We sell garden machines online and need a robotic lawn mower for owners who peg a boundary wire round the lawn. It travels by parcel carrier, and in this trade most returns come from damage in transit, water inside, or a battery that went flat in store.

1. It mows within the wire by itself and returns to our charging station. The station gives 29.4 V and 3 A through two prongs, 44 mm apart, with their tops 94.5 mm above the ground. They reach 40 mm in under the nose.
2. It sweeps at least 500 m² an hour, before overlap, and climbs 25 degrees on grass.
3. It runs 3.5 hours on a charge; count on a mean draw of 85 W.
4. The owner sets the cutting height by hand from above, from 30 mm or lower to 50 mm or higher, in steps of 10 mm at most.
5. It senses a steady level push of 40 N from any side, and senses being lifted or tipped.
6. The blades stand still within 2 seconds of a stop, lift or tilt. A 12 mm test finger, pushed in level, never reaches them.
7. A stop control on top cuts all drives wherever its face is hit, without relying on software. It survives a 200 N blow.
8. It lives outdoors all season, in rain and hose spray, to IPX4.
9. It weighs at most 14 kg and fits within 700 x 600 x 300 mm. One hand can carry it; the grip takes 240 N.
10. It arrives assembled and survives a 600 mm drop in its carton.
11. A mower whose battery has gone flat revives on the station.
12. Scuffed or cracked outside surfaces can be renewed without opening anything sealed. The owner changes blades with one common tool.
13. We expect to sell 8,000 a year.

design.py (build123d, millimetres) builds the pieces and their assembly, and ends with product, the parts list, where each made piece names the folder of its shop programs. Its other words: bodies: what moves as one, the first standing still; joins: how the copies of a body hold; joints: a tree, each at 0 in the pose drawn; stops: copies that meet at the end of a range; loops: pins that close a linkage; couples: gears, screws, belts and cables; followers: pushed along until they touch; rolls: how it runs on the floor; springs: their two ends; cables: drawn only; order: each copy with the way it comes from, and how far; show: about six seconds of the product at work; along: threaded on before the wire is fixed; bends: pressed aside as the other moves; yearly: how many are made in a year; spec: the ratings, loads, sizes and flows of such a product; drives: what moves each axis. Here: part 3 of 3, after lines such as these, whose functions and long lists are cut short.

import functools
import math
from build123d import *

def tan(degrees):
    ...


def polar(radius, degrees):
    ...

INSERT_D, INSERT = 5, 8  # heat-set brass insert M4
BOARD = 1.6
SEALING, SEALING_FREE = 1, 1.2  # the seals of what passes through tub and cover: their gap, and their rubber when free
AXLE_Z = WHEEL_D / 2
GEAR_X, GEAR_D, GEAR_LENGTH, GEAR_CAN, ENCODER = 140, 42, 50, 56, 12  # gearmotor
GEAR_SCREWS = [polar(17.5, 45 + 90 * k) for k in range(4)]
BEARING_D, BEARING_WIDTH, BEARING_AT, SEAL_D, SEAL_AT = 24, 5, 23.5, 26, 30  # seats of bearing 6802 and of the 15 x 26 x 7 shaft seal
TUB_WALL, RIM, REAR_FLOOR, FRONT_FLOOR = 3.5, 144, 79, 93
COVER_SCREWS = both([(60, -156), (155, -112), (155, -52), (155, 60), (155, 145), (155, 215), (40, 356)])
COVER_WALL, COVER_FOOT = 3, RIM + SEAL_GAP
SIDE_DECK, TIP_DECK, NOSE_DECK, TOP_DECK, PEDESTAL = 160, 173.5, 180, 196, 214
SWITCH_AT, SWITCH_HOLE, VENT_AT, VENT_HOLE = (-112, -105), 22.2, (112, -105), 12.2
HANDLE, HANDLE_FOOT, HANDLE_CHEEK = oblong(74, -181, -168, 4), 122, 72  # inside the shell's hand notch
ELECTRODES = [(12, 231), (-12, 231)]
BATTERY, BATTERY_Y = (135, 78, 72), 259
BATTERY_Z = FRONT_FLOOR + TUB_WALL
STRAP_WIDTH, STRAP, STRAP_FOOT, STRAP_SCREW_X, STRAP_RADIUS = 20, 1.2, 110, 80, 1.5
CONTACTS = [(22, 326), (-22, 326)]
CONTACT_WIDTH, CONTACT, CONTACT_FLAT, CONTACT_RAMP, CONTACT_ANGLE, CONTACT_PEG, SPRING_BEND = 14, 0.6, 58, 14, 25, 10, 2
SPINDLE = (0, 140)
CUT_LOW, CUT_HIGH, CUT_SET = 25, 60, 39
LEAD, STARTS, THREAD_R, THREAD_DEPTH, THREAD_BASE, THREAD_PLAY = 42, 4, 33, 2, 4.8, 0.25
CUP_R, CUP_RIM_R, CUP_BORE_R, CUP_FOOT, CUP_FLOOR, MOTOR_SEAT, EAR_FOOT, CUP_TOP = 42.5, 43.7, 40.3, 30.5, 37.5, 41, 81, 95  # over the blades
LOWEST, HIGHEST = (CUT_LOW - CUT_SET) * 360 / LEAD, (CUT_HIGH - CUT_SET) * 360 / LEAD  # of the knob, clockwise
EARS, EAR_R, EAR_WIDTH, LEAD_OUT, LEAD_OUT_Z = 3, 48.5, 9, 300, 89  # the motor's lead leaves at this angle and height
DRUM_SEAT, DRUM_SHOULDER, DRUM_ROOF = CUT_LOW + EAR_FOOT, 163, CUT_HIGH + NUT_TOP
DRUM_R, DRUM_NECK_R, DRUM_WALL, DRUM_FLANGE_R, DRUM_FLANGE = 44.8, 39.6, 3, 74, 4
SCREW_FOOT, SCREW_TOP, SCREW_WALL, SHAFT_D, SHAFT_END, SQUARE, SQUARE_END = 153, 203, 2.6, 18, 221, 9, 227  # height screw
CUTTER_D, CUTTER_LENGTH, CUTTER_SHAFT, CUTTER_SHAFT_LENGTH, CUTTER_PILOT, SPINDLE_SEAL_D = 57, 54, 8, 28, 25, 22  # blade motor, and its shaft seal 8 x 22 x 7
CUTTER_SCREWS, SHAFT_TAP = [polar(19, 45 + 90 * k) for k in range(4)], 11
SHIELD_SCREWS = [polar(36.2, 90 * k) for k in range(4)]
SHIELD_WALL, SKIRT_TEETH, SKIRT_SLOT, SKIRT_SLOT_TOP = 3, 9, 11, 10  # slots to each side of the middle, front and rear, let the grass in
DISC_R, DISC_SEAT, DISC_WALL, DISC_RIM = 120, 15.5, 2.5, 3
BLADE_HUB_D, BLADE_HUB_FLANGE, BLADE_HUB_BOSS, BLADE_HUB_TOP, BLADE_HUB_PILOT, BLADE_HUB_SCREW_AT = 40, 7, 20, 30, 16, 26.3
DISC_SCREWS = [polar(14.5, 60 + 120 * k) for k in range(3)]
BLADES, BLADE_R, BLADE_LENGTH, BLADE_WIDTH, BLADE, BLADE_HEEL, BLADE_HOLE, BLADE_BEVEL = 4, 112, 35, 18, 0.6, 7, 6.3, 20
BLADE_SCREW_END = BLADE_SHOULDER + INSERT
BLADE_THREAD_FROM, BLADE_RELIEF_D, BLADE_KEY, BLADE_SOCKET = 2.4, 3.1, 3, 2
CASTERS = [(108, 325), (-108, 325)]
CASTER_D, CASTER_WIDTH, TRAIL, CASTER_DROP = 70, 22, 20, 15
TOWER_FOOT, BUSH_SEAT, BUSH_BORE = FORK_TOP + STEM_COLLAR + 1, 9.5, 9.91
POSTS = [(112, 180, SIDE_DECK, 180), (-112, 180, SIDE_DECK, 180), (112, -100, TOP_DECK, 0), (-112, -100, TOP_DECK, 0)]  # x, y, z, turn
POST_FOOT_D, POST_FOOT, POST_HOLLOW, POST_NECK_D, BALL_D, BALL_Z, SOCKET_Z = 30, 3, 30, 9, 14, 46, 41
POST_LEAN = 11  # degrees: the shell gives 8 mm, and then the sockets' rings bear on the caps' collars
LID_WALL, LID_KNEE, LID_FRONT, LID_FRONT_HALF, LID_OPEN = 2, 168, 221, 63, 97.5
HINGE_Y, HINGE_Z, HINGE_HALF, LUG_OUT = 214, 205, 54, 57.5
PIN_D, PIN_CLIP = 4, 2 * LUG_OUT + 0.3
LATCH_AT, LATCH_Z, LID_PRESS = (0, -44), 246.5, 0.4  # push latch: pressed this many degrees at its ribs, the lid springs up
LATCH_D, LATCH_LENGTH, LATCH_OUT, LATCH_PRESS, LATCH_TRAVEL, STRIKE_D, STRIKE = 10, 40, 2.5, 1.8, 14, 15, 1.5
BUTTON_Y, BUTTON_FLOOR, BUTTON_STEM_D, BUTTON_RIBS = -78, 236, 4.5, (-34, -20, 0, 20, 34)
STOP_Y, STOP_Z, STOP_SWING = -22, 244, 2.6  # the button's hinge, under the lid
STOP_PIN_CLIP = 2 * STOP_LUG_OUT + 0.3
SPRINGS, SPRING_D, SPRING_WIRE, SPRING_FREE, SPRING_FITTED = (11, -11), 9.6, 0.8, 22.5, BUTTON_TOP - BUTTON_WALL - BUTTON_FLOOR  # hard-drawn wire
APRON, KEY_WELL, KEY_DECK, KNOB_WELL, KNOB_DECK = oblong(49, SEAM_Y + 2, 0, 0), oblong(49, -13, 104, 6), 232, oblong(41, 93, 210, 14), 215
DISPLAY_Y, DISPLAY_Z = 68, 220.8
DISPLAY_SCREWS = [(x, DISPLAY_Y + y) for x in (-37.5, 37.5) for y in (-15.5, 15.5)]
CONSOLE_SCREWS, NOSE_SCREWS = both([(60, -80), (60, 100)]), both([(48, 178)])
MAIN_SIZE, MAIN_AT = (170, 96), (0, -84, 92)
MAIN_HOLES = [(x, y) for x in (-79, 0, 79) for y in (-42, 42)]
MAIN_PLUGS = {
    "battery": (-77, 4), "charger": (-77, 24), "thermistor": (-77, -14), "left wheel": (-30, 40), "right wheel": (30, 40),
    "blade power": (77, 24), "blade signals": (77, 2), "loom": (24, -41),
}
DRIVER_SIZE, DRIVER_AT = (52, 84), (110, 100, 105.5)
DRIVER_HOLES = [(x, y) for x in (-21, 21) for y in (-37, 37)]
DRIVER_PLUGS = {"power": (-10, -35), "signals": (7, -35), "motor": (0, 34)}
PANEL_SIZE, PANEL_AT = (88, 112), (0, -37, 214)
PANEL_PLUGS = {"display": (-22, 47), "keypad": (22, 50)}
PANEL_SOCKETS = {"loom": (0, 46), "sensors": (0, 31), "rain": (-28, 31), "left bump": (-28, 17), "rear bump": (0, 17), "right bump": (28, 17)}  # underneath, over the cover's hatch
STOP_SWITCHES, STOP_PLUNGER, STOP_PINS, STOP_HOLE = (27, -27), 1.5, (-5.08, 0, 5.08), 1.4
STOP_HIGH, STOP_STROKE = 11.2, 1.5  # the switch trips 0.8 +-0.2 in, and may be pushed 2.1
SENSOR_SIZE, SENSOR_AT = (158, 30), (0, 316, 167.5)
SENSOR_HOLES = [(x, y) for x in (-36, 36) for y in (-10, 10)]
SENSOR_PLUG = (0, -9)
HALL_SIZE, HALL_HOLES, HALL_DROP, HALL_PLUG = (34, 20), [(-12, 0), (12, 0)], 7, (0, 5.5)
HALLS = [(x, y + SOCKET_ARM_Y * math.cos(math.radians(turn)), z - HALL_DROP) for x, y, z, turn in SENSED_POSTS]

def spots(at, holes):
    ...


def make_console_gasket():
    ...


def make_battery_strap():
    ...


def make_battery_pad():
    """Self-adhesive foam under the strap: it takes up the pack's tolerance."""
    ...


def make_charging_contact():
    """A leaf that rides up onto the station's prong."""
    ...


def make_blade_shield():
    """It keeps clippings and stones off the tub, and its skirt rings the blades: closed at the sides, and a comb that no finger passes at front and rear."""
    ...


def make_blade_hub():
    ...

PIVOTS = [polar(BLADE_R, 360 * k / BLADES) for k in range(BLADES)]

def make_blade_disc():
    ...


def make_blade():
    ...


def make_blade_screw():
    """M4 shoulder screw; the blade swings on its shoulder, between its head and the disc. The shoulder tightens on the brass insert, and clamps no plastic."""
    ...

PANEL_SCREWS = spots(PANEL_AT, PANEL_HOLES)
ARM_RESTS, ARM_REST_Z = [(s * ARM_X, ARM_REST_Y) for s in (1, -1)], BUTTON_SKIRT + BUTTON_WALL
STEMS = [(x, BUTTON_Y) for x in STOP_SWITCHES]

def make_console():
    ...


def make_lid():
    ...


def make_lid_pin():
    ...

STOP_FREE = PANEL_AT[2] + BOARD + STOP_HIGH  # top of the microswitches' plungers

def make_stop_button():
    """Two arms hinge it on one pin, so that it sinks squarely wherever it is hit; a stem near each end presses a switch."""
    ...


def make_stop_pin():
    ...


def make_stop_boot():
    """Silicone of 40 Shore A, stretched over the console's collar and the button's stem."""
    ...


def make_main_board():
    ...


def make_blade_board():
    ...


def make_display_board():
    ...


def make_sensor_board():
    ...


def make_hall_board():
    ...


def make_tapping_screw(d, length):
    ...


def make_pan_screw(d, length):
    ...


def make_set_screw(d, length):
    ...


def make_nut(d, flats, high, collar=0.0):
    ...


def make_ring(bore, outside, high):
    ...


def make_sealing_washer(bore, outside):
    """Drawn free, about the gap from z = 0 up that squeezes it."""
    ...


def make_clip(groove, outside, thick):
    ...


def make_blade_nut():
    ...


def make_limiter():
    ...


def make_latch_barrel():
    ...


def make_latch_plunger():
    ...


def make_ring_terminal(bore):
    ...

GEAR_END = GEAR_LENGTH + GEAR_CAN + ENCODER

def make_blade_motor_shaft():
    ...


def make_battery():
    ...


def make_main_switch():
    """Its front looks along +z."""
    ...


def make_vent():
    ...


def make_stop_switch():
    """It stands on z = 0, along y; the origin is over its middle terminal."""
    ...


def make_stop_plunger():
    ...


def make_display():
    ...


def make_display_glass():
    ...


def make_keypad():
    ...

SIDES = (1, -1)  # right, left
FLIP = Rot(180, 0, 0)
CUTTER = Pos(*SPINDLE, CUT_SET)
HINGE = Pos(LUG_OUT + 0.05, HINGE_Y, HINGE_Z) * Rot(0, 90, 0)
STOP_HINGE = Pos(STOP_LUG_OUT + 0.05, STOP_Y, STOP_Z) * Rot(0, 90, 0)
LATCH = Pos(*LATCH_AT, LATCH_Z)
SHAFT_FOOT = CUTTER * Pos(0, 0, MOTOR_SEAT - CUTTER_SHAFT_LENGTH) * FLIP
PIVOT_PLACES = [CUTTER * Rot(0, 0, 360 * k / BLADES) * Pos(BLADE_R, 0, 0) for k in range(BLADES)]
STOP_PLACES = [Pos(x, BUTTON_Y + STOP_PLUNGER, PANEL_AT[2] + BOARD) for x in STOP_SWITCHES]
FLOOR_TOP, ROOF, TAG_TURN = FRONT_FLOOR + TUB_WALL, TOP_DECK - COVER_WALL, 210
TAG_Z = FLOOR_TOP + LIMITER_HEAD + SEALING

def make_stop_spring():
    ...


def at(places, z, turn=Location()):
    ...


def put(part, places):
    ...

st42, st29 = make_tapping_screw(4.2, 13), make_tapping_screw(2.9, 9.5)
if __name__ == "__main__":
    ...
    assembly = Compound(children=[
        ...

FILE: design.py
        CUTTER * Pos(0, 0, MOTOR_SEAT) * make_blade_motor_shaft(),  # Blade motor shaft-1
        *put(make_pan_screw(4, 12), [CUTTER * place for place in at(CUTTER_SCREWS, CUP_FLOOR - SEALING, FLIP)]),  # Blade motor screw
        CUTTER * make_blade_shield(),  # Blade shield-1
        *put(st42, [CUTTER * place for place in at(SHIELD_SCREWS, CUP_FOOT - SHIELD_WALL, FLIP)]),  # Shield screw
        CUTTER * make_blade_hub(),  # Blade hub-1
        CUTTER * Pos(CUTTER_SHAFT / 2 + 5, 0, BLADE_HUB_SCREW_AT) * Rot(0, 90, 0) * make_set_screw(5, 6),  # Spindle screw-1
        SHAFT_FOOT * make_ring(4.3, 12, 1),  # End washer-1
        SHAFT_FOOT * Pos(0, 0, 1) * make_pan_screw(4, 10),  # End screw-1
        CUTTER * make_blade_disc(),  # Blade disc-1
        *put(make_pan_screw(4, 10), [CUTTER * place for place in at(DISC_SCREWS, DISC_SEAT - DISC_WALL, FLIP)]),  # Disc screw
        *put(make_blade(), [place * Pos(0, 0, 0.05) for place in PIVOT_PLACES]),  # Blade
        *put(make_blade_screw(), [place * FLIP for place in PIVOT_PLACES]),  # Blade screw
        *put(make_blade_nut(), [CUTTER * place for place in at(PIVOTS, BLADE_SCREW_END)]),  # Blade nut
        Pos(0, BATTERY_Y, BATTERY_Z) * make_battery(),  # Battery-1
        Pos(0, BATTERY_Y, BATTERY_Z + BATTERY[2]) * make_battery_pad(),  # Battery pad-1
        Pos(0, BATTERY_Y, STRAP_FOOT) * make_battery_strap(),  # Battery strap-1
        *put(st42, [Pos(s * STRAP_SCREW_X, BATTERY_Y, STRAP_FOOT + STRAP) for s in SIDES]),  # Strap screw
        *put(make_charging_contact(), at(CONTACTS, FRONT_FLOOR - CONTACT, Rot(0, 0, 90))),  # Charging contact
        *put(make_limiter(), at(CONTACTS, FLOOR_TOP)),  # Contact sleeve
        *put(make_pan_screw(4, 16), at(CONTACTS, FRONT_FLOOR - CONTACT, FLIP)),  # Contact bolt
        *put(make_ring_terminal(4.3), at(CONTACTS, TAG_Z, Rot(0, 0, TAG_TURN))),  # Contact terminal
        *put(make_nut(4, 7, 3.2, 1.8), at(CONTACTS, TAG_Z + 0.8)),  # Contact nut
        Pos(*SWITCH_AT, REAR_FLOOR - SEALING) * make_sealing_washer(22, 26),  # Switch gasket-1
        Pos(*SWITCH_AT, REAR_FLOOR - SEALING) * FLIP * make_main_switch(),  # Main switch-1
        Pos(*SWITCH_AT, REAR_FLOOR + TUB_WALL) * make_nut(22, 27, 4),  # Switch nut-1
        Pos(*VENT_AT, REAR_FLOOR - SEALING) * make_sealing_washer(12, 17),  # Vent gasket-1
        Pos(*VENT_AT, REAR_FLOOR - SEALING) * FLIP * make_vent(),  # Vent-1
        Pos(*VENT_AT, REAR_FLOOR + TUB_WALL) * make_nut(12, 17, 5),  # Vent nut-1
        Pos(*MAIN_AT) * make_main_board(),  # Main board-1
        Pos(*DRIVER_AT) * make_blade_board(),  # Blade board-1
        *put(st29, at(spots(MAIN_AT, MAIN_HOLES), MAIN_AT[2] + BOARD) + at(spots(DRIVER_AT, DRIVER_HOLES), DRIVER_AT[2] + BOARD)),  # Board screw
        Pos(*SENSOR_AT) * Rot(0, 180, 0) * make_sensor_board(),  # Sensor board-1
        *put(make_hall_board(), [Pos(*p) * Rot(0, 180, 0) for p in HALLS]),  # Hall board
        *put(st29, [place for p, holes in [(SENSOR_AT, SENSOR_HOLES), *[(h, HALL_HOLES) for h in HALLS]] for place in at(spots(p, holes), p[2] - BOARD, FLIP)]),  # Sensor screw
        *put(make_ring(4.7, 7.5, SEALING), at(ELECTRODES, TOP_DECK)),  # Rain seal ring
        *put(make_sealing_washer(2.8, 4.7), at(ELECTRODES, TOP_DECK)),  # Rain seal lip
        *put(make_pan_screw(3, 8), at(ELECTRODES, TOP_DECK + SEALING)),  # Rain electrode
        *put(make_ring_terminal(3.2), at(ELECTRODES, ROOF, FLIP * Rot(0, 0, 90))),  # Rain terminal
        *put(make_nut(3, 5.5, 2.4), at(ELECTRODES, ROOF - 0.8, FLIP)),  # Rain nut
        make_console(),  # Console-1
        Pos(0, 0, TOP_DECK) * make_console_gasket(),  # Console gasket-1
        *put(st42, at(CONSOLE_SCREWS, PEDESTAL - COVER_WALL, FLIP) + at(NOSE_SCREWS, ROOF, FLIP)),  # Console screw
        make_lid(),  # Lid-1
        HINGE * make_lid_pin(),  # Lid pin-1
        HINGE * Pos(0, 0, -PIN_CLIP - 0.62) * Rot(0, 0, 90) * make_clip(3.2, 7, 0.6),  # Lid clip-1
        LATCH * make_latch_barrel(),  # Latch barrel-1
        LATCH * make_latch_plunger(),  # Latch plunger-1
        LATCH * Pos(0, 0, LATCH_OUT) * make_ring(3.2, STRIKE_D, STRIKE),  # Latch strike-1
        make_stop_button(),  # Stop button-1
        STOP_HINGE * make_stop_pin(),  # Stop pin-1
        STOP_HINGE * Pos(0, 0, -STOP_PIN_CLIP - 0.62) * make_clip(3.2, 7, 0.6),  # Stop clip-1
        *put(make_stop_boot(), at(STEMS, BUTTON_FLOOR)),  # Stop boot
        *put(make_stop_spring(), [Pos(x, BUTTON_Y, BUTTON_FLOOR) for x in SPRINGS]),  # Stop spring
        *put(make_ring(3.2, 9, 0.8), at(ARM_RESTS, ARM_REST_Z)),  # Button washer
        *put(st29, at(ARM_RESTS, ARM_REST_Z + 0.8)),  # Button screw
        Pos(*PANEL_AT) * make_display_board(),  # Display board-1
        *put(st29, at(PANEL_SCREWS, PANEL_AT[2], FLIP)),  # Panel screw
        *put(make_stop_switch(), STOP_PLACES),  # Stop switch
        *put(make_stop_plunger(), STOP_PLACES),  # Stop plunger
        Pos(0, DISPLAY_Y, DISPLAY_Z) * make_display(),  # Display-1
        *put(make_tapping_screw(2.2, 6.5), at(DISPLAY_SCREWS, DISPLAY_Z, FLIP)),  # Display screw
        Pos(0, DISPLAY_Y, KEY_DECK - 1) * make_display_glass(),  # Display glass-1
        Pos(0, 0, KEY_DECK) * make_keypad(),  # Keypad-1
    ])


# ================================================================ product
def copies(piece, *numbers):
    return [f"{piece}-{n}" for n in numbers]


def first(piece, count):
    return copies(piece, *range(1, count + 1))


def share(piece, count, k):
    """The k-th lot of so many copies."""
    return copies(piece, *range(count * (k - 1) + 1, count * k + 1))


def made(folder, material, finish, **more):
    return {"folder": folder, "material": material, "finish": finish, **more}


def unit(name, material, finish, grams, **more):
    return {"bought": name, "material": material, "finish": finish, "grams": grams, **more}


def stainless(name):
    return {"bought": name, "material": "stainless steel 304", "finish": "stainless steel"}


def thread(d, pitch, start, end, male=False):
    return {"male": male, "d": d, "pitch": pitch, "from": list(start), "to": list(end)}


def step(names, way=None, travel=40, **more):
    return {"put": [names] if isinstance(names, str) else names, **({"from": list(way), "travel": travel} if way else {}), **more}


ABOVE, BELOW = (0, 0, 1), (0, 0, -1)
GEARMOTOR = "planetary gear motor 42 mm, brushed, 24 V 2.8 A, 80:1, 53 rpm, 5 N m, Hall encoder"
BLADE_MOTOR = "brushless motor 57 mm, 24 V 60 W 3.3 A, 0.6 ohm, 3000 rpm, 0.19 N m, Hall sensors and thermistor"
PUSH_LATCH = "magnetic push latch 10 x 40, drill-in, 14 mm travel"
MICROSWITCH = "sealed snap-action switch D2HW, pin plunger, changeover, 24 V 1 A, IP67"
# Screws in metal go in with a locking and sealing compound, or into lock nuts.
PIECES = {
    "Shell": made("shell", "ASA", "#c9ccd1 paint", inside="black plastic"),
    "Tub": made("tub", "PP-GF30", "black plastic"),
    "Cover": made("cover", "PC-ABS", "black plastic"),
    "Seal": made("seal", "foam", "grey rubber"),
    "Console gasket": made("console_gasket", "foam", "black rubber"),
    "Battery pad": made("battery_pad", "foam", "grey rubber"),
    "Shell post": made("shell_post", "rubber EPDM", "black rubber"),
    "Post cap": made("post_cap", "PA6-GF30", "black plastic"),
    "Post socket": made("post_socket", "acetal (POM)", "black plastic"),
    "Motor support": made("motor_support", "aluminium A380", "aluminium"),
    "Wheel hub": made("wheel_hub", "stainless steel 303", "stainless steel"),
    "Drive wheel": made("drive_wheel", "PP-GF30", "black plastic"),
    "Tyre": made("tyre", "TPE", "black rubber"),
    "Caster fork": made("caster_fork", "PA6-GF30", "black plastic"),
    "Caster wheel": made("caster_wheel", "PP", "black plastic"),
    "Caster stem": made("caster_stem", "stainless steel 304", "stainless steel"),
    "Caster axle": made("caster_axle", "stainless steel 304", "stainless steel"),
    "Height drum": made("height_drum", "PP-GF30", "dark grey plastic"),
    "Height screw": made("height_screw", "acetal (POM)", "white plastic"),
    "Height nut": made("height_nut", "PA6-GF30", "black plastic"),
    "Height knob": made("height_knob", "ASA", "dark grey plastic"),
    "Detent spring": made("detent_spring", "stainless spring steel 301", "stainless steel", flexible=True),
    "Motor cup": made("motor_cup", "aluminium A380", "aluminium"),
    "Blade shield": made("blade_shield", "PP-GF30", "black plastic"),
    "Blade hub": made("blade_hub", "aluminium 6061-T6", "aluminium"),
    "Blade disc": made("blade_disc", "PA6-GF30", "black plastic"),
    "Blade": made("blade", "stainless steel 420", "stainless steel"),
    "Blade screw": made("blade_screw", "stainless steel 304", "stainless steel", threads=[thread(4, 0.7, (0, 0, -BLADE_THREAD_FROM), (0, 0, -BLADE_SCREW_END), True)]),
    "Battery strap": made("battery_strap", "galvanised steel DX51D", "zinc steel"),
    "Charging contact": made("charging_contact", "phosphor bronze", "nickel"),
    "Console": made("console", "ASA", "black plastic"),
    "Lid": made("lid", "PC", "#12161f plastic"),
    "Lid pin": made("lid_pin", "stainless steel 304", "stainless steel"),
    "Stop button": made("stop_button", "ASA", "#e5262c plastic"),
    "Stop pin": made("stop_pin", "stainless steel 304", "stainless steel"),
    "Stop boot": made("stop_boot", "silicone", "black rubber"),
    "Stop spring": made("stop_spring", "stainless steel 304", "stainless steel"),
    **{name: made(name.lower().replace(" ", "_"), "FR4", "green") for name in ("Main board", "Blade board", "Display board", "Sensor board", "Hall board")},
    "Gearmotor": unit(GEARMOTOR, "steel", "grey zinc steel", 975, threads=[thread(4, 0.7, (*p, 0), (*p, -10)) for p in GEAR_SCREWS]),
    "Gearmotor shaft": unit(GEARMOTOR, "steel C45", "steel", 24),
    "Blade motor": unit(BLADE_MOTOR, "steel", "black paint", 680, threads=[thread(4, 0.7, (*p, 0), (*p, 8)) for p in CUTTER_SCREWS]),
    "Blade motor shaft": unit(BLADE_MOTOR, "stainless steel 420", "steel", 20, threads=[thread(4, 0.7, (0, 0, -CUTTER_SHAFT_LENGTH), (0, 0, SHAFT_TAP - CUTTER_SHAFT_LENGTH))]),
    "Battery": unit("lithium-ion battery pack 7S4P 18650, 25.2 V 13 Ah, with protection board and thermistor", "PVC", "#8fd14f plastic", 1500),
    "Main switch": unit("sealed panel rocker switch M22 x 1.5, on-off, 20 A 30 V, IP67", "PA6", "black plastic", 12, threads=[thread(22, 1.5, (0, 0, 0), (0, 0, -12), True)]),
    "Switch nut": unit("nylon locknut M22 x 1.5", "PA6", "black plastic", 1.5, threads=[thread(22, 1.5, (0, 0, 0), (0, 0, 4))]),
    "Vent": unit("membrane vent M12 x 1.5, IP67", "PA6", "black plastic", 2, threads=[thread(12, 1.5, (0, 0, 0), (0, 0, -10), True)]),
    "Vent nut": unit("nylon locknut M12 x 1.5", "PA6", "black plastic", 1, threads=[thread(12, 1.5, (0, 0, 0), (0, 0, 5))]),
    "Stop switch": unit(MICROSWITCH, "pbt", "black plastic", 0.7),
    "Stop plunger": unit(MICROSWITCH, "pbt", "red plastic", 0.01),
    "Display": unit("character LCD module 1602, 16 x 2, 80 x 36, 5 V, I2C", "glass", "#7d9a5a plastic", 32),
    "Display glass": unit("cover glass 70 x 22 x 1", "glass", "clear", 4),
    "Keypad": unit("self-adhesive membrane keypad, 6 keys, 5-way flat tail of 1 mm pitch", "PET", "dark grey plastic", 10),
    "Wheel bearing outer": {"bought": "BEARING 6802"},
    "Wheel bearing inner": {"bought": "BEARING 6802"},
    "Wheel seal": unit("rotary shaft seal 15 x 26 x 7, type A, nbr", "rubber NBR", "black rubber", 5.5),
    "Spindle seal": unit("rotary shaft seal 8 x 22 x 7, type A, nbr", "rubber NBR", "black rubber", 4.5),
    "Support O-ring": {"bought": "ORING 46x2"},
    "Wiper ring": unit("wiper ring 85 x 95 x 7, nbr", "rubber NBR", "black rubber", 9),
    "Knob seal": unit("V-ring seal VA-18, nbr", "rubber NBR", "black rubber", 0.9),
    "Height clip": unit("shaft circlip DIN 471 18 x 1.2, groove 17 x 1.3", "spring steel", "blackened spring steel", 1.1, flexible=True),
    "Contact sleeve": unit("flanged knurled compression limiter M4, 7 x 3.5, heat-set", "brass C360", "brass", 1.4),
    "End washer": unit("large washer ISO 7093 M4, 4.3 x 12 x 1", "stainless steel 304", "stainless steel", 0.8),
    "Caster bush": unit("dry-running flanged bearing GFM-0810-10", "filled pa6 with solid lubricant", "dark grey plastic", 0.55),
    "Bump magnet": unit("neodymium ring magnet 12 x 3.2 x 3, N42, epoxy coated", "neodymium", "black paint", 2.4),
    "Lift magnet": unit("neodymium ring magnet 20 x 8 x 6, N42, epoxy coated", "neodymium", "black paint", 12),
    "Latch barrel": unit(PUSH_LATCH, "pom", "grey plastic", 2.6),
    "Latch plunger": unit(PUSH_LATCH, "pom", "white plastic", 2.1),
    "Latch strike": unit("strike plate 15 x 1.5 for a magnetic push latch", "zinc steel", "zinc steel", 1.9),
    "Set screw": {"bought": "ISO4026 M6x6", "finish": "zinc steel"},  # class 45H
    "Contact terminal": unit("crimp ring terminal M4, 1.5 mm2", "copper", "tin", 0.7),
    "Rain terminal": unit("crimp ring terminal M3, 0.5 mm2", "copper", "tin", 0.4),
    "Wheel washer": unit("large washer ISO 7093 M6, 6.4 x 18 x 1.6", "stainless steel 304", "stainless steel", 2.8),
    **{f"{name} {part}": unit(f"bonded seal {size}, self-centring, stainless with NBR lip", *rest) for name, size in (("Seal", "M4, 7 x 1"), ("Rain seal", "M3, 7.5 x 1"))
       for part, *rest in (("ring", "stainless steel 304", "stainless steel", 0.15), ("lip", "rubber NBR", "black rubber", 0.02))},
    "Switch gasket": unit("EPDM sealing washer M22, 22 x 26 x 1.2", "rubber EPDM", "black rubber", 0.2),
    "Vent gasket": unit("EPDM sealing washer M12, 12 x 17 x 1.2", "rubber EPDM", "black rubber", 0.15),
    "Button washer": unit("large washer ISO 7093 M3, 3.2 x 9 x 0.8", "stainless steel 304", "stainless steel", 0.35),
    **{f"{name} screw": stainless("TAPPING 4.2x13") for name in ("Cover", "Socket", "Drum", "Ear", "Shield", "Strap", "Console")},
    **{f"{name} screw": stainless("TAPPING 2.9x9.5") for name in ("Cap", "Magnet", "Board", "Sensor", "Button", "Panel", "Knob")},
    "Support insert": {"bought": "INSERT M4x8"},
    "Blade nut": unit("headed knurled heat-set insert M4 x 8, for a hole of 5.6, head 7.1 x 0.8", "brass C360", "brass", 1, threads=[thread(4, 0.7, (0, 0, 0), (0, 0, -INSERT))]),

    **{name: stainless(size) for name, size in {
        "Display screw": "TAPPING 2.2x6.5", "Gearmotor screw": "ISO4762 M4x45", "Support bolt": "ISO4762 M4x12", "End screw": "ISO7045 M4x10", "Contact nut": "ISO10511 M4",
        "Spindle screw": "ISO4026 M5x6", "Wheel screw": "ISO7380 M6x16", "Stem clip": "DIN6799 7", "Axle clip": "DIN6799 5", "Lid clip": "DIN6799 3.2", "Stop clip": "DIN6799 3.2",
        "Blade motor screw": "ISO7045 M4x12", "Disc screw": "ISO7045 M4x10", "Contact bolt": "ISO7045 M4x16", "Rain electrode": "ISO7045 M3x8", "Rain nut": "ISO4032 M3",
    }.items()},
}

NAMES = {1: "right", 2: "left"}
BODIES = {
    "chassis": ["Tub-1"],
    **{f"{side} wheel": [f"{p}-{k}" for p in ("Drive wheel", "Tyre", "Wheel hub", "Set screw", "Wheel washer", "Wheel screw", "Gearmotor shaft", "Wheel bearing inner")] for k, side in NAMES.items()},
    "height knob": ["Height screw-1", "Height clip-1", "Knob seal-1", "Height knob-1", "Knob screw-1"],
    "cutter cup": ["Motor cup-1", "Spindle seal-1", "Blade motor-1", "Blade shield-1", "Height nut-1", *first("Ear screw", EARS), *first("Blade motor screw", 4), *first("Shield screw", 4),
                   *share("Seal ring", 4, 3), *share("Seal lip", 4, 3)],
    "spindle": ["Blade motor shaft-1", "Blade hub-1", "Spindle screw-1", "End washer-1", "End screw-1", "Blade disc-1", *first("Disc screw", 3), *first("Blade screw", BLADES), *first("Blade nut", BLADES)],
    **{f"blade {k}": [f"Blade-{k}"] for k in range(1, BLADES + 1)},
    **{f"{side} caster": [*[f"{p}-{k}" for p in ("Caster fork", "Caster stem", "Lift magnet", "Caster axle", "Axle clip")], *copies("Stem clip", k, k + 2)] for k, side in NAMES.items()},
    **{f"{side} caster wheel": [f"Caster wheel-{k}"] for k, side in NAMES.items()},
    "shell": ["Shell-1", *first("Post socket", 4), *first("Socket screw", 8), *first("Bump magnet", 3), *first("Magnet screw", 3)],
    **{f"post {k}": [f"Shell post-{k}"] for k in range(1, 5)},
    "lid": ["Lid-1", "Latch strike-1", "Lid pin-1", "Lid clip-1"],
    "latch": ["Latch plunger-1"],
    "stop button": ["Stop button-1"],
    **{f"{side} plunger": [f"Stop plunger-{k}"] for k, side in NAMES.items()},
}

JOINS = [
    *[[f"{a}-{k}", f"{b}-{k}", how] for k in NAMES for a, b, how in [
        ("Wheel bearing inner", "Wheel hub", "press"), ("Wheel seal", "Motor support", "press"),
        ("Tyre", "Drive wheel", "overmould"), ("Caster stem", "Caster fork", "press")]],
    *[[insert, "Tub-1", "press"] for insert in first("Support insert", 8) + first("Contact sleeve", 2)],
    *[[insert, "Blade disc-1", "press"] for insert in first("Blade nut", BLADES)],
    *[[boot, "Console-1", "press"] for boot in first("Stop boot", 2)],
    *[[bush, "Tub-1", "press"] for bush in first("Caster bush", 4)],
    *[[switch, "Display board-1", "solder"] for switch in first("Stop switch", 2)],
    ["Shell post-1", "Post socket-1", "snap"],  # the other three snap in alike, and stand under "loops"
    ["Spindle seal-1", "Motor cup-1", "press"], ["Battery pad-1", "Battery-1", "glue"],
    ["Latch barrel-1", "Console-1", "press"], ["Latch strike-1", "Lid-1", "glue"], ["Display glass-1", "Console-1", "glue"], ["Keypad-1", "Console-1", "glue"],
]


def joint(name, kind, on, moves, place, axis, **more):
    return {"name": name, "type": kind, "on": on, "moves": moves, "at": list(place), "axis": list(axis), **more}


BALLS = [[x, y, z + BALL_Z] for x, y, z, _ in POSTS]
JOINTS = [
    *[joint(f"{side} wheel", "hinge", "chassis", f"{side} wheel", (s * (GEAR_X + BEARING_AT + 2.5), 0, AXLE_Z), (-1, 0, 0)) for s, side in zip(SIDES, NAMES.values())],
    joint("height knob", "hinge", "chassis", "height knob", (*SPINDLE, DRUM_ROOF + DRUM_WALL / 2), BELOW, range=[LOWEST, HIGHEST], holds_by=["Detent spring-1", "Height screw-1"]),
    joint("cutting height", "slide", "chassis", "cutter cup", (*SPINDLE, FLOOR_TOP), ABOVE, range=[CUT_LOW - CUT_SET, CUT_HIGH - CUT_SET]),
    joint("spindle", "hinge", "cutter cup", "spindle", (*SPINDLE, CUT_SET + MOTOR_SEAT + 8), ABOVE),
    *[joint(f"blade {k}", "hinge", "spindle", f"blade {k}", (*p, CUT_SET + 0.35), ABOVE, holds_by="load") for k, p in enumerate(spots(SPINDLE, PIVOTS), 1)],  # flung out
    *[joint(f"{side} caster", "turn-slide", "chassis", f"{side} caster", (*p, TOWER_FOOT + 5), ABOVE, range=[-CASTER_DROP, 0], lifted=True) for p, side in zip(CASTERS, NAMES.values())],
    *[joint(f"{side} caster wheel", "hinge", f"{side} caster", f"{side} caster wheel", (x, y - TRAIL, CASTER_D / 2), (-1, 0, 0)) for (x, y), side in zip(CASTERS, NAMES.values())],
    # The posts bend all along and in any level direction, so the shell also gives 8 mm sideways, and each ball turns in its socket.
    *[joint("bump" if k == 1 else f"post {k}", "hinge", "chassis", f"post {k}", (x, y, z + POST_FOOT), (1, 0, 0), range=[-POST_LEAN, POST_LEAN], flexes=f"Shell post-{k}")
      for k, (x, y, z, _) in enumerate(POSTS, 1)],
    joint("shell", "hinge", "post 1", "shell", BALLS[0], (1, 0, 0), range=[-POST_LEAN, POST_LEAN], flexes="Shell post-1"),
    joint("lid", "hinge", "chassis", "lid", (0, HINGE_Y, HINGE_Z), (-1, 0, 0), range=[-LID_PRESS, LID_OPEN], holds_by="hand"),  # the latch's magnet holds it shut; open, it lies past centre
    joint("latch", "slide", "chassis", "latch", (*LATCH_AT, LATCH_Z - 5), ABOVE, range=[-LATCH_PRESS, LATCH_TRAVEL]),
    joint("stop", "hinge", "chassis", "stop button", (0, STOP_Y, STOP_Z), (1, 0, 0), range=[0, STOP_SWING]),
    *[joint(f"{side} plunger", "slide", "chassis", f"{side} plunger", (x, BUTTON_Y, STOP_FREE - 3.5), BELOW, range=[0, STOP_STROKE]) for x, side in zip(STOP_SWITCHES, NAMES.values())],
]


def seal_step(numbers, way, travel=40, name="Seal"):
    return step([f"{name} {part}-{n}" for n in numbers for part in ("ring", "lip")], way, travel)


def drive_steps(k):
    out, side = (SIDES[k - 1], 0, 0), NAMES[k]
    return [
        {"group": f"{side} hub", "steps": [step(f"Wheel hub-{k}"), step([f"Wheel bearing outer-{k}", f"Wheel bearing inner-{k}"], out, 50)]},  # pressed by its inner ring
        {"group": f"{side} support", "steps": [step(f"Motor support-{k}"), step(f"Wheel seal-{k}", out), step(f"Support O-ring-{k}", (-out[0], 0, 0))]},
        {"group": f"{side} drive", "steps": [
            step([f"Gearmotor-{k}", f"Gearmotor shaft-{k}"]), step(f"@{side} hub", out), step(f"Set screw-{k}", (0, out[0], 0)), step(f"@{side} support", out, 70),
            seal_step(range(4 * k - 3, 4 * k + 1), out), step(share("Gearmotor screw", 4, k), out, 60)]},
        step(share("Support insert", 4, k), out), step(f"@{side} drive", out, 150), step(share("Support bolt", 4, k), out),
    ]


def caster_steps(k):
    return [
        {"group": f"{NAMES[k]} caster", "steps": [
            step(f"Caster fork-{k}"), step(f"Caster stem-{k}", ABOVE), step(f"Caster wheel-{k}", BELOW, 60), step(f"Caster axle-{k}", (1, 0, 0), 50), step(f"Axle clip-{k}", ABOVE, 15)]},
        step(f"@{NAMES[k]} caster", BELOW, 100), step(f"Stem clip-{k}", (-1, 0, 0), 12), step(f"Lift magnet-{k}", ABOVE), step(f"Stem clip-{k + 2}", (-1, 0, 0), 12),
    ]


def wheel_steps(k):
    out = (SIDES[k - 1], 0, 0)
    return [
        {"group": f"{NAMES[k]} wheel", "steps": [step(f"Drive wheel-{k}"), step(f"Tyre-{k}", out, 50)]},  # the tyre is moulded on, not pushed on
        step(f"@{NAMES[k]} wheel", out, 50), step(f"Wheel washer-{k}", out), step(f"Wheel screw-{k}", out),
    ]


ORDER = [
    step("Tub-1"), step(copies("Caster bush", 1, 2), BELOW), step(copies("Caster bush", 3, 4), ABOVE),
    *drive_steps(1), *drive_steps(2), *caster_steps(1), *caster_steps(2),
    {"group": "cup", "steps": [
        step("Motor cup-1"), step("Spindle seal-1", BELOW), step(["Blade motor-1", "Blade motor shaft-1"], ABOVE, 90), seal_step(range(9, 13), BELOW), step(first("Blade motor screw", 4), BELOW),
        step("Height nut-1", ABOVE), step(first("Ear screw", EARS), ABOVE, 70), step("Height screw-1", ABOVE, LEAD, lead=LEAD, at=[*SPINDLE, SCREW_FOOT])]},
    {"group": "cutter", "steps": [step("Height drum-1"), step("Detent spring-1", BELOW, 110), step("@cup", BELOW, 130), step("Height clip-1", ABOVE)]},
    step("Wiper ring-1", ABOVE), step("@cutter", ABOVE, 110), step(first("Drum screw", 6), ABOVE),
    step(first("Contact sleeve", 2), ABOVE), step(first("Charging contact", 2), BELOW), step(first("Contact bolt", 2), BELOW), seal_step((13, 14), ABOVE),
    step(first("Contact terminal", 2), ABOVE), step(first("Contact nut", 2), ABOVE),
    step(["Switch gasket-1", "Vent gasket-1"], BELOW), step("Main switch-1", BELOW), step("Switch nut-1", ABOVE), step("Vent-1", BELOW), step("Vent nut-1", ABOVE),
    step(["Main board-1", "Blade board-1"], ABOVE, 70), step(first("Board screw", 10), ABOVE),
    step("Battery-1", ABOVE, 70), step("Battery pad-1", ABOVE), step("Battery strap-1", ABOVE, 70), step(first("Strap screw", 2), ABOVE),
    {"group": "panel", "steps": [step("Display board-1"), *[step([f"Stop switch-{k}", f"Stop plunger-{k}"], ABOVE) for k in NAMES]]},
    {"group": "console", "steps": [
        step("Console-1"), step(["Latch barrel-1", "Latch plunger-1"], ABOVE, 50), step("Display glass-1", ABOVE), step("Keypad-1", ABOVE),
        step(first("Stop boot", 2), ABOVE), step(first("Stop spring", 2), ABOVE), step("Stop button-1", ABOVE), step("Stop pin-1", (1, 0, 0), 100), step("Stop clip-1", ABOVE, 15),
        step(first("Button washer", 2), ABOVE), step(first("Button screw", 2), ABOVE), step("Display-1", BELOW), step(first("Display screw", 4), BELOW),
        step("@panel", BELOW), step(first("Panel screw", 4), BELOW)]},
    {"group": "top", "steps": [
        step("Cover-1"), step(["Sensor board-1", *first("Hall board", 3)], BELOW, 60), step(first("Sensor screw", 10), BELOW),
        seal_step((1, 2), ABOVE, name="Rain seal"), step(first("Rain electrode", 2), ABOVE), step(first("Rain terminal", 2), BELOW, 60), step(first("Rain nut", 2), BELOW, 60),
        step(first("Shell post", 4), ABOVE), step(first("Post cap", 4), ABOVE, 60), step(first("Cap screw", 8), ABOVE),
        step("Console gasket-1", ABOVE), step("@console", ABOVE), step(first("Console screw", 6), BELOW, 70)]},
    step("Seal-1", ABOVE), step("@top", ABOVE, 100), step(first("Cover screw", len(COVER_SCREWS)), ABOVE),
    step("Knob seal-1", ABOVE), step("Height knob-1", ABOVE), step("Knob screw-1", ABOVE),
    {"group": "lid", "steps": [step("Lid-1"), step("Latch strike-1", BELOW)]},
    step("@lid", ABOVE), step("Lid pin-1", (1, 0, 0), 130), step("Lid clip-1", (0, -1, 0), 12),
    step("Blade hub-1", BELOW), step("End washer-1", BELOW), step("End screw-1", BELOW), step("Spindle screw-1", (1, 0, 0), 20),
    step("Blade shield-1", BELOW), step(first("Shield screw", 4), BELOW),
    {"group": "disc", "steps": [step("Blade disc-1"), step(first("Blade nut", BLADES), ABOVE), step(first("Blade", BLADES), BELOW), step(first("Blade screw", BLADES), BELOW)]},
    step("@disc", BELOW), step(first("Disc screw", 3), BELOW),
    *wheel_steps(1), *wheel_steps(2),
    {"group": "shell", "steps": [
        step("Shell-1"), step(first("Post socket", 4), BELOW, 60), step(first("Socket screw", 8), BELOW), step(first("Bump magnet", 3), BELOW), step(first("Magnet screw", 3), BELOW)]},
    step("@shell", ABOVE, 230),
]


def lead(d, colour, *corners, after=()):
    """A cable along corners, each rounded to 3.5 diameters. after: rows (body, point, way) that come first."""
    points = [Vector(p) for p in corners]
    ways = [(b - a).normalized() for a, b in zip(points, points[1:])]
    through = [(points[0], ways[0])]
    for point, a, b in zip(points[1:], ways, ways[1:]):
        radius, turn = 3.5 * d, a.get_angle(b)
        middle = point + (b - a).normalized() * radius * (1 / polar(1, turn / 2)[0] - 1)
        through += [(point - a * radius * tan(turn / 2), a), *[(middle, (a + b).normalized())] * (turn > 60), (point + b * radius * tan(turn / 2), b)]
    through.append((points[-1], ways[-1]))
    rows = [*after, *[("chassis", p, way) for p, way in through]]
    return {"d": d, "finish": f"{colour} rubber", "through": [[body, [round(v, 2) for v in p], [round(v, 3) for v in way]] for body, p, way in rows]}


def from_blade_motor():
    """The lead leaves the cup sideways; its long bow to the blade board takes up the cutting height."""
    return [("cutter cup", (*spots(SPINDLE, [polar(r, LEAD_OUT)])[0], CUT_SET + LEAD_OUT_Z), (*polar(1, LEAD_OUT), 0)) for r in (CUTTER_D / 2, DRUM_R + 6)]


def plug(board_at, place, height, pin=(0, 0)):
    """The last two corners of a cable that comes down into a plug."""
    x, y = board_at[0] + place[0] + pin[0], board_at[1] + place[1] + pin[1]
    return (x, y, height), (x, y, board_at[2] + BOARD)


def main_plug(name, height, pin=(0, 0)):
    return plug(MAIN_AT, MAIN_PLUGS[name], height, pin)


def panel_socket(name, height, pin=0):
    """The last two corners of a cable that comes up through the cover's hatch."""
    return plug((*PANEL_AT[:2], PANEL_AT[2] - BOARD), PANEL_SOCKETS[name], height, (pin, 0))


def hanging_plug(board_at, place, height):
    """The first two corners of a cable from a board that hangs under the cover."""
    x, y = board_at[0] - place[0], board_at[1] + place[1]
    return (x, y, board_at[2] - BOARD), (x, y, height)


def from_battery(z, x):
    return (-BATTERY[0] / 2 - 5, BATTERY_Y - 20, z), (x, BATTERY_Y - 20, z)


def from_contact(k):
    return [(CONTACTS[k][0] + polar(r, TAG_TURN)[0], CONTACTS[k][1] + polar(r, TAG_TURN)[1], TAG_Z + 2) for r in (13.3, 21)]


def from_switch(tab, height):
    return [(SWITCH_AT[0], SWITCH_AT[1] + tab, z) for z in (REAR_FLOOR - SEALING + 25, height)]


# Rails: battery 25.2 V, 15 A through the main switch and the fuse (charged at 29.4 V, 3 A through the contacts, a 5 A fuse, a shunt, a switch that the controller opens
#   when the pack is full, hot or frozen, and a diode); drives 25.2 V, 14 A at peak, from the battery through the relay, which closes once a resistor has filled their capacitors;
#   logic 5 V, 1 A from the step-down converter, which the battery and the station each feed through a diode, so that a flat pack is charged too; 3.3 V, 0.2 A from its regulator.
# Wheel motors: one H-bridge each on the main board, 3.6 A at peak; their Hall encoders go to the controller. Cables: right and left wheel.
#   The controller takes 2 s to reach full speed, so that the nose stays down on a slope of 30 degrees.
# Blade motor: three-phase bridge on the blade board, 6.7 A at peak, which also reads its Hall sensors and thermistor. Cables: blade motor, blade power, blade signals;
#   the last feeds that board's logic from ahead of the relay, through a 250 mA fuse. At a stop, lift or tilt the bridge brakes at 6.7 A, through a diode into the battery,
#   and the cutter (0.0015 kg m2) stands after 1.7 s.
# Stop button: its two break contacts lie in series with the relay's coil, so it cuts all drives; the controller checks that their rail has dropped,
#   and keeps the relay off until the code is keyed in. Cable: loom.
# Boundary coils and lift sensors (sensor board), bump sensors and rain electrodes plug into the display board, and reach the controller through the loom, with keypad and display.
#   Its loop lets the cover be laid beside the tub. The tilt sensor on the main board tells a lift at the handle. Battery thermistor: an analogue input of the controller.
CABLES = [
    lead(3, "red", *from_battery(138, -97), (-97, -30, 138), *from_switch(3.5, 138)[::-1]),  # battery plus
    lead(3, "red", *from_switch(-3.5, 122), *main_plug("battery", 122, (0, -2))),  # switched plus
    lead(3, "black", *from_battery(131, -91), (-91, 60, 138), (-91, -30, 138), *main_plug("battery", 138, (0, 2))),  # battery minus
    lead(2.4, "grey", *from_battery(124, -85), (-85, 60, 143), (-85, -70, 143), *main_plug("thermistor", 143)),  # thermistor
    lead(2.2, "red", *from_contact(0), (-30, 303, 110), (-72.5, 303, 118), (-72.5, 276, 118), (-103, 248, 118), (-103, 90, 118), (-103, 40, 134),
         (-103, -30, 134), *main_plug("charger", 128, (0, -2))),  # charging plus
    lead(2.2, "black", *from_contact(1), (-55, 309, 104), (-75.5, 307, 118), (-75.5, 278, 118), (-106, 250, 118), (-106, 90, 118), (-106, 40, 134),
         (-106, -24, 134), *main_plug("charger", 128, (0, 2))),  # charging minus
    *[lead(5, "black", (s * (GEAR_X - GEAR_END + 6), 0, AXLE_Z + 12), (s * (GEAR_X - GEAR_END + 6), 0, 152), *main_plug(f"{side} wheel", 152))
      for s, side in zip(SIDES, NAMES.values())],  # right and left wheel
    lead(5, "red", *plug(DRIVER_AT, DRIVER_PLUGS["power"], 136)[::-1], *main_plug("blade power", 136)),  # blade power
    lead(3.5, "grey", *plug(DRIVER_AT, DRIVER_PLUGS["signals"], 136)[::-1], (105, -30, 136), *main_plug("blade signals", 136)),  # blade signals
    lead(6, "black", (*spots(SPINDLE, [polar(70, LEAD_OUT)])[0], 128), (48, 57, 128), (92, 52, 144), (110, 90, 144), *plug(DRIVER_AT, DRIVER_PLUGS["motor"], 144), after=from_blade_motor()),  # blade motor
    lead(4, "grey", *hanging_plug(SENSOR_AT, SENSOR_PLUG, 146), (74.5, 307, 146), (74.5, 272, 146), (83, 245, 146), (83, 175, 152), (83, 100, 152), (58, 70, 152), (30, 20, 184),
         *panel_socket("sensors", 184)),  # sensors
    lead(3.6, "grey", *hanging_plug(HALLS[0], HALL_PLUG, 130), (132, 128, 132), (128, 40, 139), (68, 0, 146), (56, -20, 176), *panel_socket("right bump", 176)),  # right bump
    lead(3.6, "grey", *hanging_plug(HALLS[1], HALL_PLUG, 130), (-120, 40, 146), (-68, 0, 148), (-56, -20, 176), *panel_socket("left bump", 176)),  # left bump
    lead(3.6, "grey", *hanging_plug(HALLS[2], HALL_PLUG, 170), (70, -58, 178), (30, -50, 182), *panel_socket("rear bump", 182)),  # rear bump
    *[lead(1.4, colour, (x, y - 12.2, ROOF - 2), (x, 208 - 4 * k, ROOF - 2), (-58 + 3 * k, 190 - 4 * k, 182), (-58 + 3 * k, 20, 182), *panel_socket("rain", 182, 2.5 * k - 1.25))
      for k, ((x, y), colour) in enumerate(zip(ELECTRODES[::-1], ("blue", "white")))],  # rain
    lead(8, "grey", *panel_socket("loom", 165)[::-1], (-64, 9, 165), (-64, -125, 165), (86, -125, 165), (86, -64, 158), (24, -64, 148), *main_plug("loom", 140)),  # loom
    lead(1, "grey", (PANEL_PLUGS["display"][0], DISPLAY_Y - 18, DISPLAY_Z + 0.8), *plug(PANEL_AT, PANEL_PLUGS["display"], DISPLAY_Z + 0.8)),  # display's ribbon
    lead(0.4, "grey", *[(PANEL_PLUGS["keypad"][0], y, z) for y, z in ((26.5, KEY_DECK), (26.5, 217), (PANEL_AT[1] + PANEL_PLUGS["keypad"][1], 217))]),  # keypad's tail
]
WHEEL_SPEED, BLADE_SPEED = 53 * 6, 3000 * 6

product = {
    "name": "Boundary-wire robotic lawn mower",
    "yearly": 8000,
    "pieces": PIECES,
    "bodies": BODIES,
    "joins": JOINS,
    "joints": JOINTS,
    "stops": [
        {"joint": "cutting height", "at": CUT_LOW - CUT_SET, "between": ["Motor cup-1", "Tub-1"]},
        {"joint": "cutting height", "at": CUT_HIGH - CUT_SET, "between": ["Height nut-1", "Height drum-1"]},
        *[{"joint": "bump", "at": s * POST_LEAN, "between": ["Post socket-1", "Post cap-1"]} for s in SIDES],
        {"joint": "stop", "at": 0, "between": ["Stop button-1", "Button washer-1"]},
        {"joint": "stop", "at": STOP_SWING, "between": ["Stop button-1", "Console-1"]},
        {"joint": "lid", "at": -LID_PRESS, "between": ["Lid-1", "Console-1"]},
        {"joint": "lid", "at": LID_OPEN, "between": ["Lid-1", "Cover-1"]},
    ],
    "loops": [{"between": ["shell", f"post {k}"], "type": "ball", "at": ball, "axis": [1, 0, 0]} for k, ball in enumerate(BALLS[1:], 2)],
    "couples": [{"follows": "cutting height", "drive": "height knob", "ratio": LEAD / 360, "starts": STARTS, "between": ["Height nut-1", "Height screw-1"]}],
    "followers": [
        *[{"joint": f"{side} plunger", "between": [f"Stop plunger-{k}", "Stop button-1"], "toward": -1} for k, side in NAMES.items()],
        {"joint": "latch", "between": ["Latch plunger-1", "Latch strike-1"], "toward": 1},
    ],
    "bends": [["Detent spring-1", "Height screw-1"], *[[boot, "Stop button-1"] for boot in first("Stop boot", 2)]],
    "springs": [{"copy": f"Stop spring-{k}", "from": ["chassis", [x, BUTTON_Y, BUTTON_FLOOR]], "to": ["stop button", [x, BUTTON_Y, BUTTON_FLOOR + SPRING_FITTED]]} for k, x in enumerate(SPRINGS, 1)],
    "rolls": {"along": [0, 1, 0], "wheels": [*[[f"{side} wheel", f"Tyre-{k}"] for k, side in NAMES.items()], *[[f"{side} caster wheel", f"Caster wheel-{k}"] for k, side in NAMES.items()]]},
    "drives": [
        *[{"joint": f"{side} wheel", "by": [f"Gearmotor-{k}", f"Gearmotor shaft-{k}"], "rated": 5, "peak": 6.4, "speed": WHEEL_SPEED} for k, side in NAMES.items()],
        {"joint": "spindle", "by": ["Blade motor-1", "Blade motor shaft-1"], "rated": 0.19, "peak": 0.38, "speed": BLADE_SPEED},
    ],
    "cables": CABLES,
    "order": ORDER,
    "show": [
        {"move": {"lid": -LID_PRESS}, "seconds": 0.2},
        {"move": {"lid": 90}, "seconds": 0.7},
        {"move": {"height knob": HIGHEST}, "seconds": 0.7},
        {"move": {"height knob": -60}, "seconds": 0.6},
        {"move": {"lid": 0}, "seconds": 0.6},
        {"move": {"roll": 700, "spindle": 3600}, "seconds": 2.2, "steady": True},
        {"move": {"bump": POST_LEAN, "spindle": 4000}, "seconds": 0.3, "steady": True},
        {"move": {"bump": 0, "roll": 400, "spindle": 5760, "right caster.turn": 180, "left caster.turn": -180}, "seconds": 1.2, "steady": True},
        {"move": {"stop": STOP_SWING}, "seconds": 0.4},
    ],
    "spec": {
        "grams": 12000,
        "volts": 25.2, "watts": 85, "run_hours": 3.5, "ip": 4,  # IPX4
        "loads": [
            *[{"joint": f"{side} wheel", "newton_metres": 6.4} for side in NAMES.values()], {"joint": "stop", "newtons": 200},
            {"on": "Tub-1", "newtons": 240, "way": list(ABOVE), "at": [0, (HANDLE[0][1] + HANDLE[1][1]) / 2, HANDLE_FOOT]},  # carried by its handle, with a jerk
        ],
    },
}
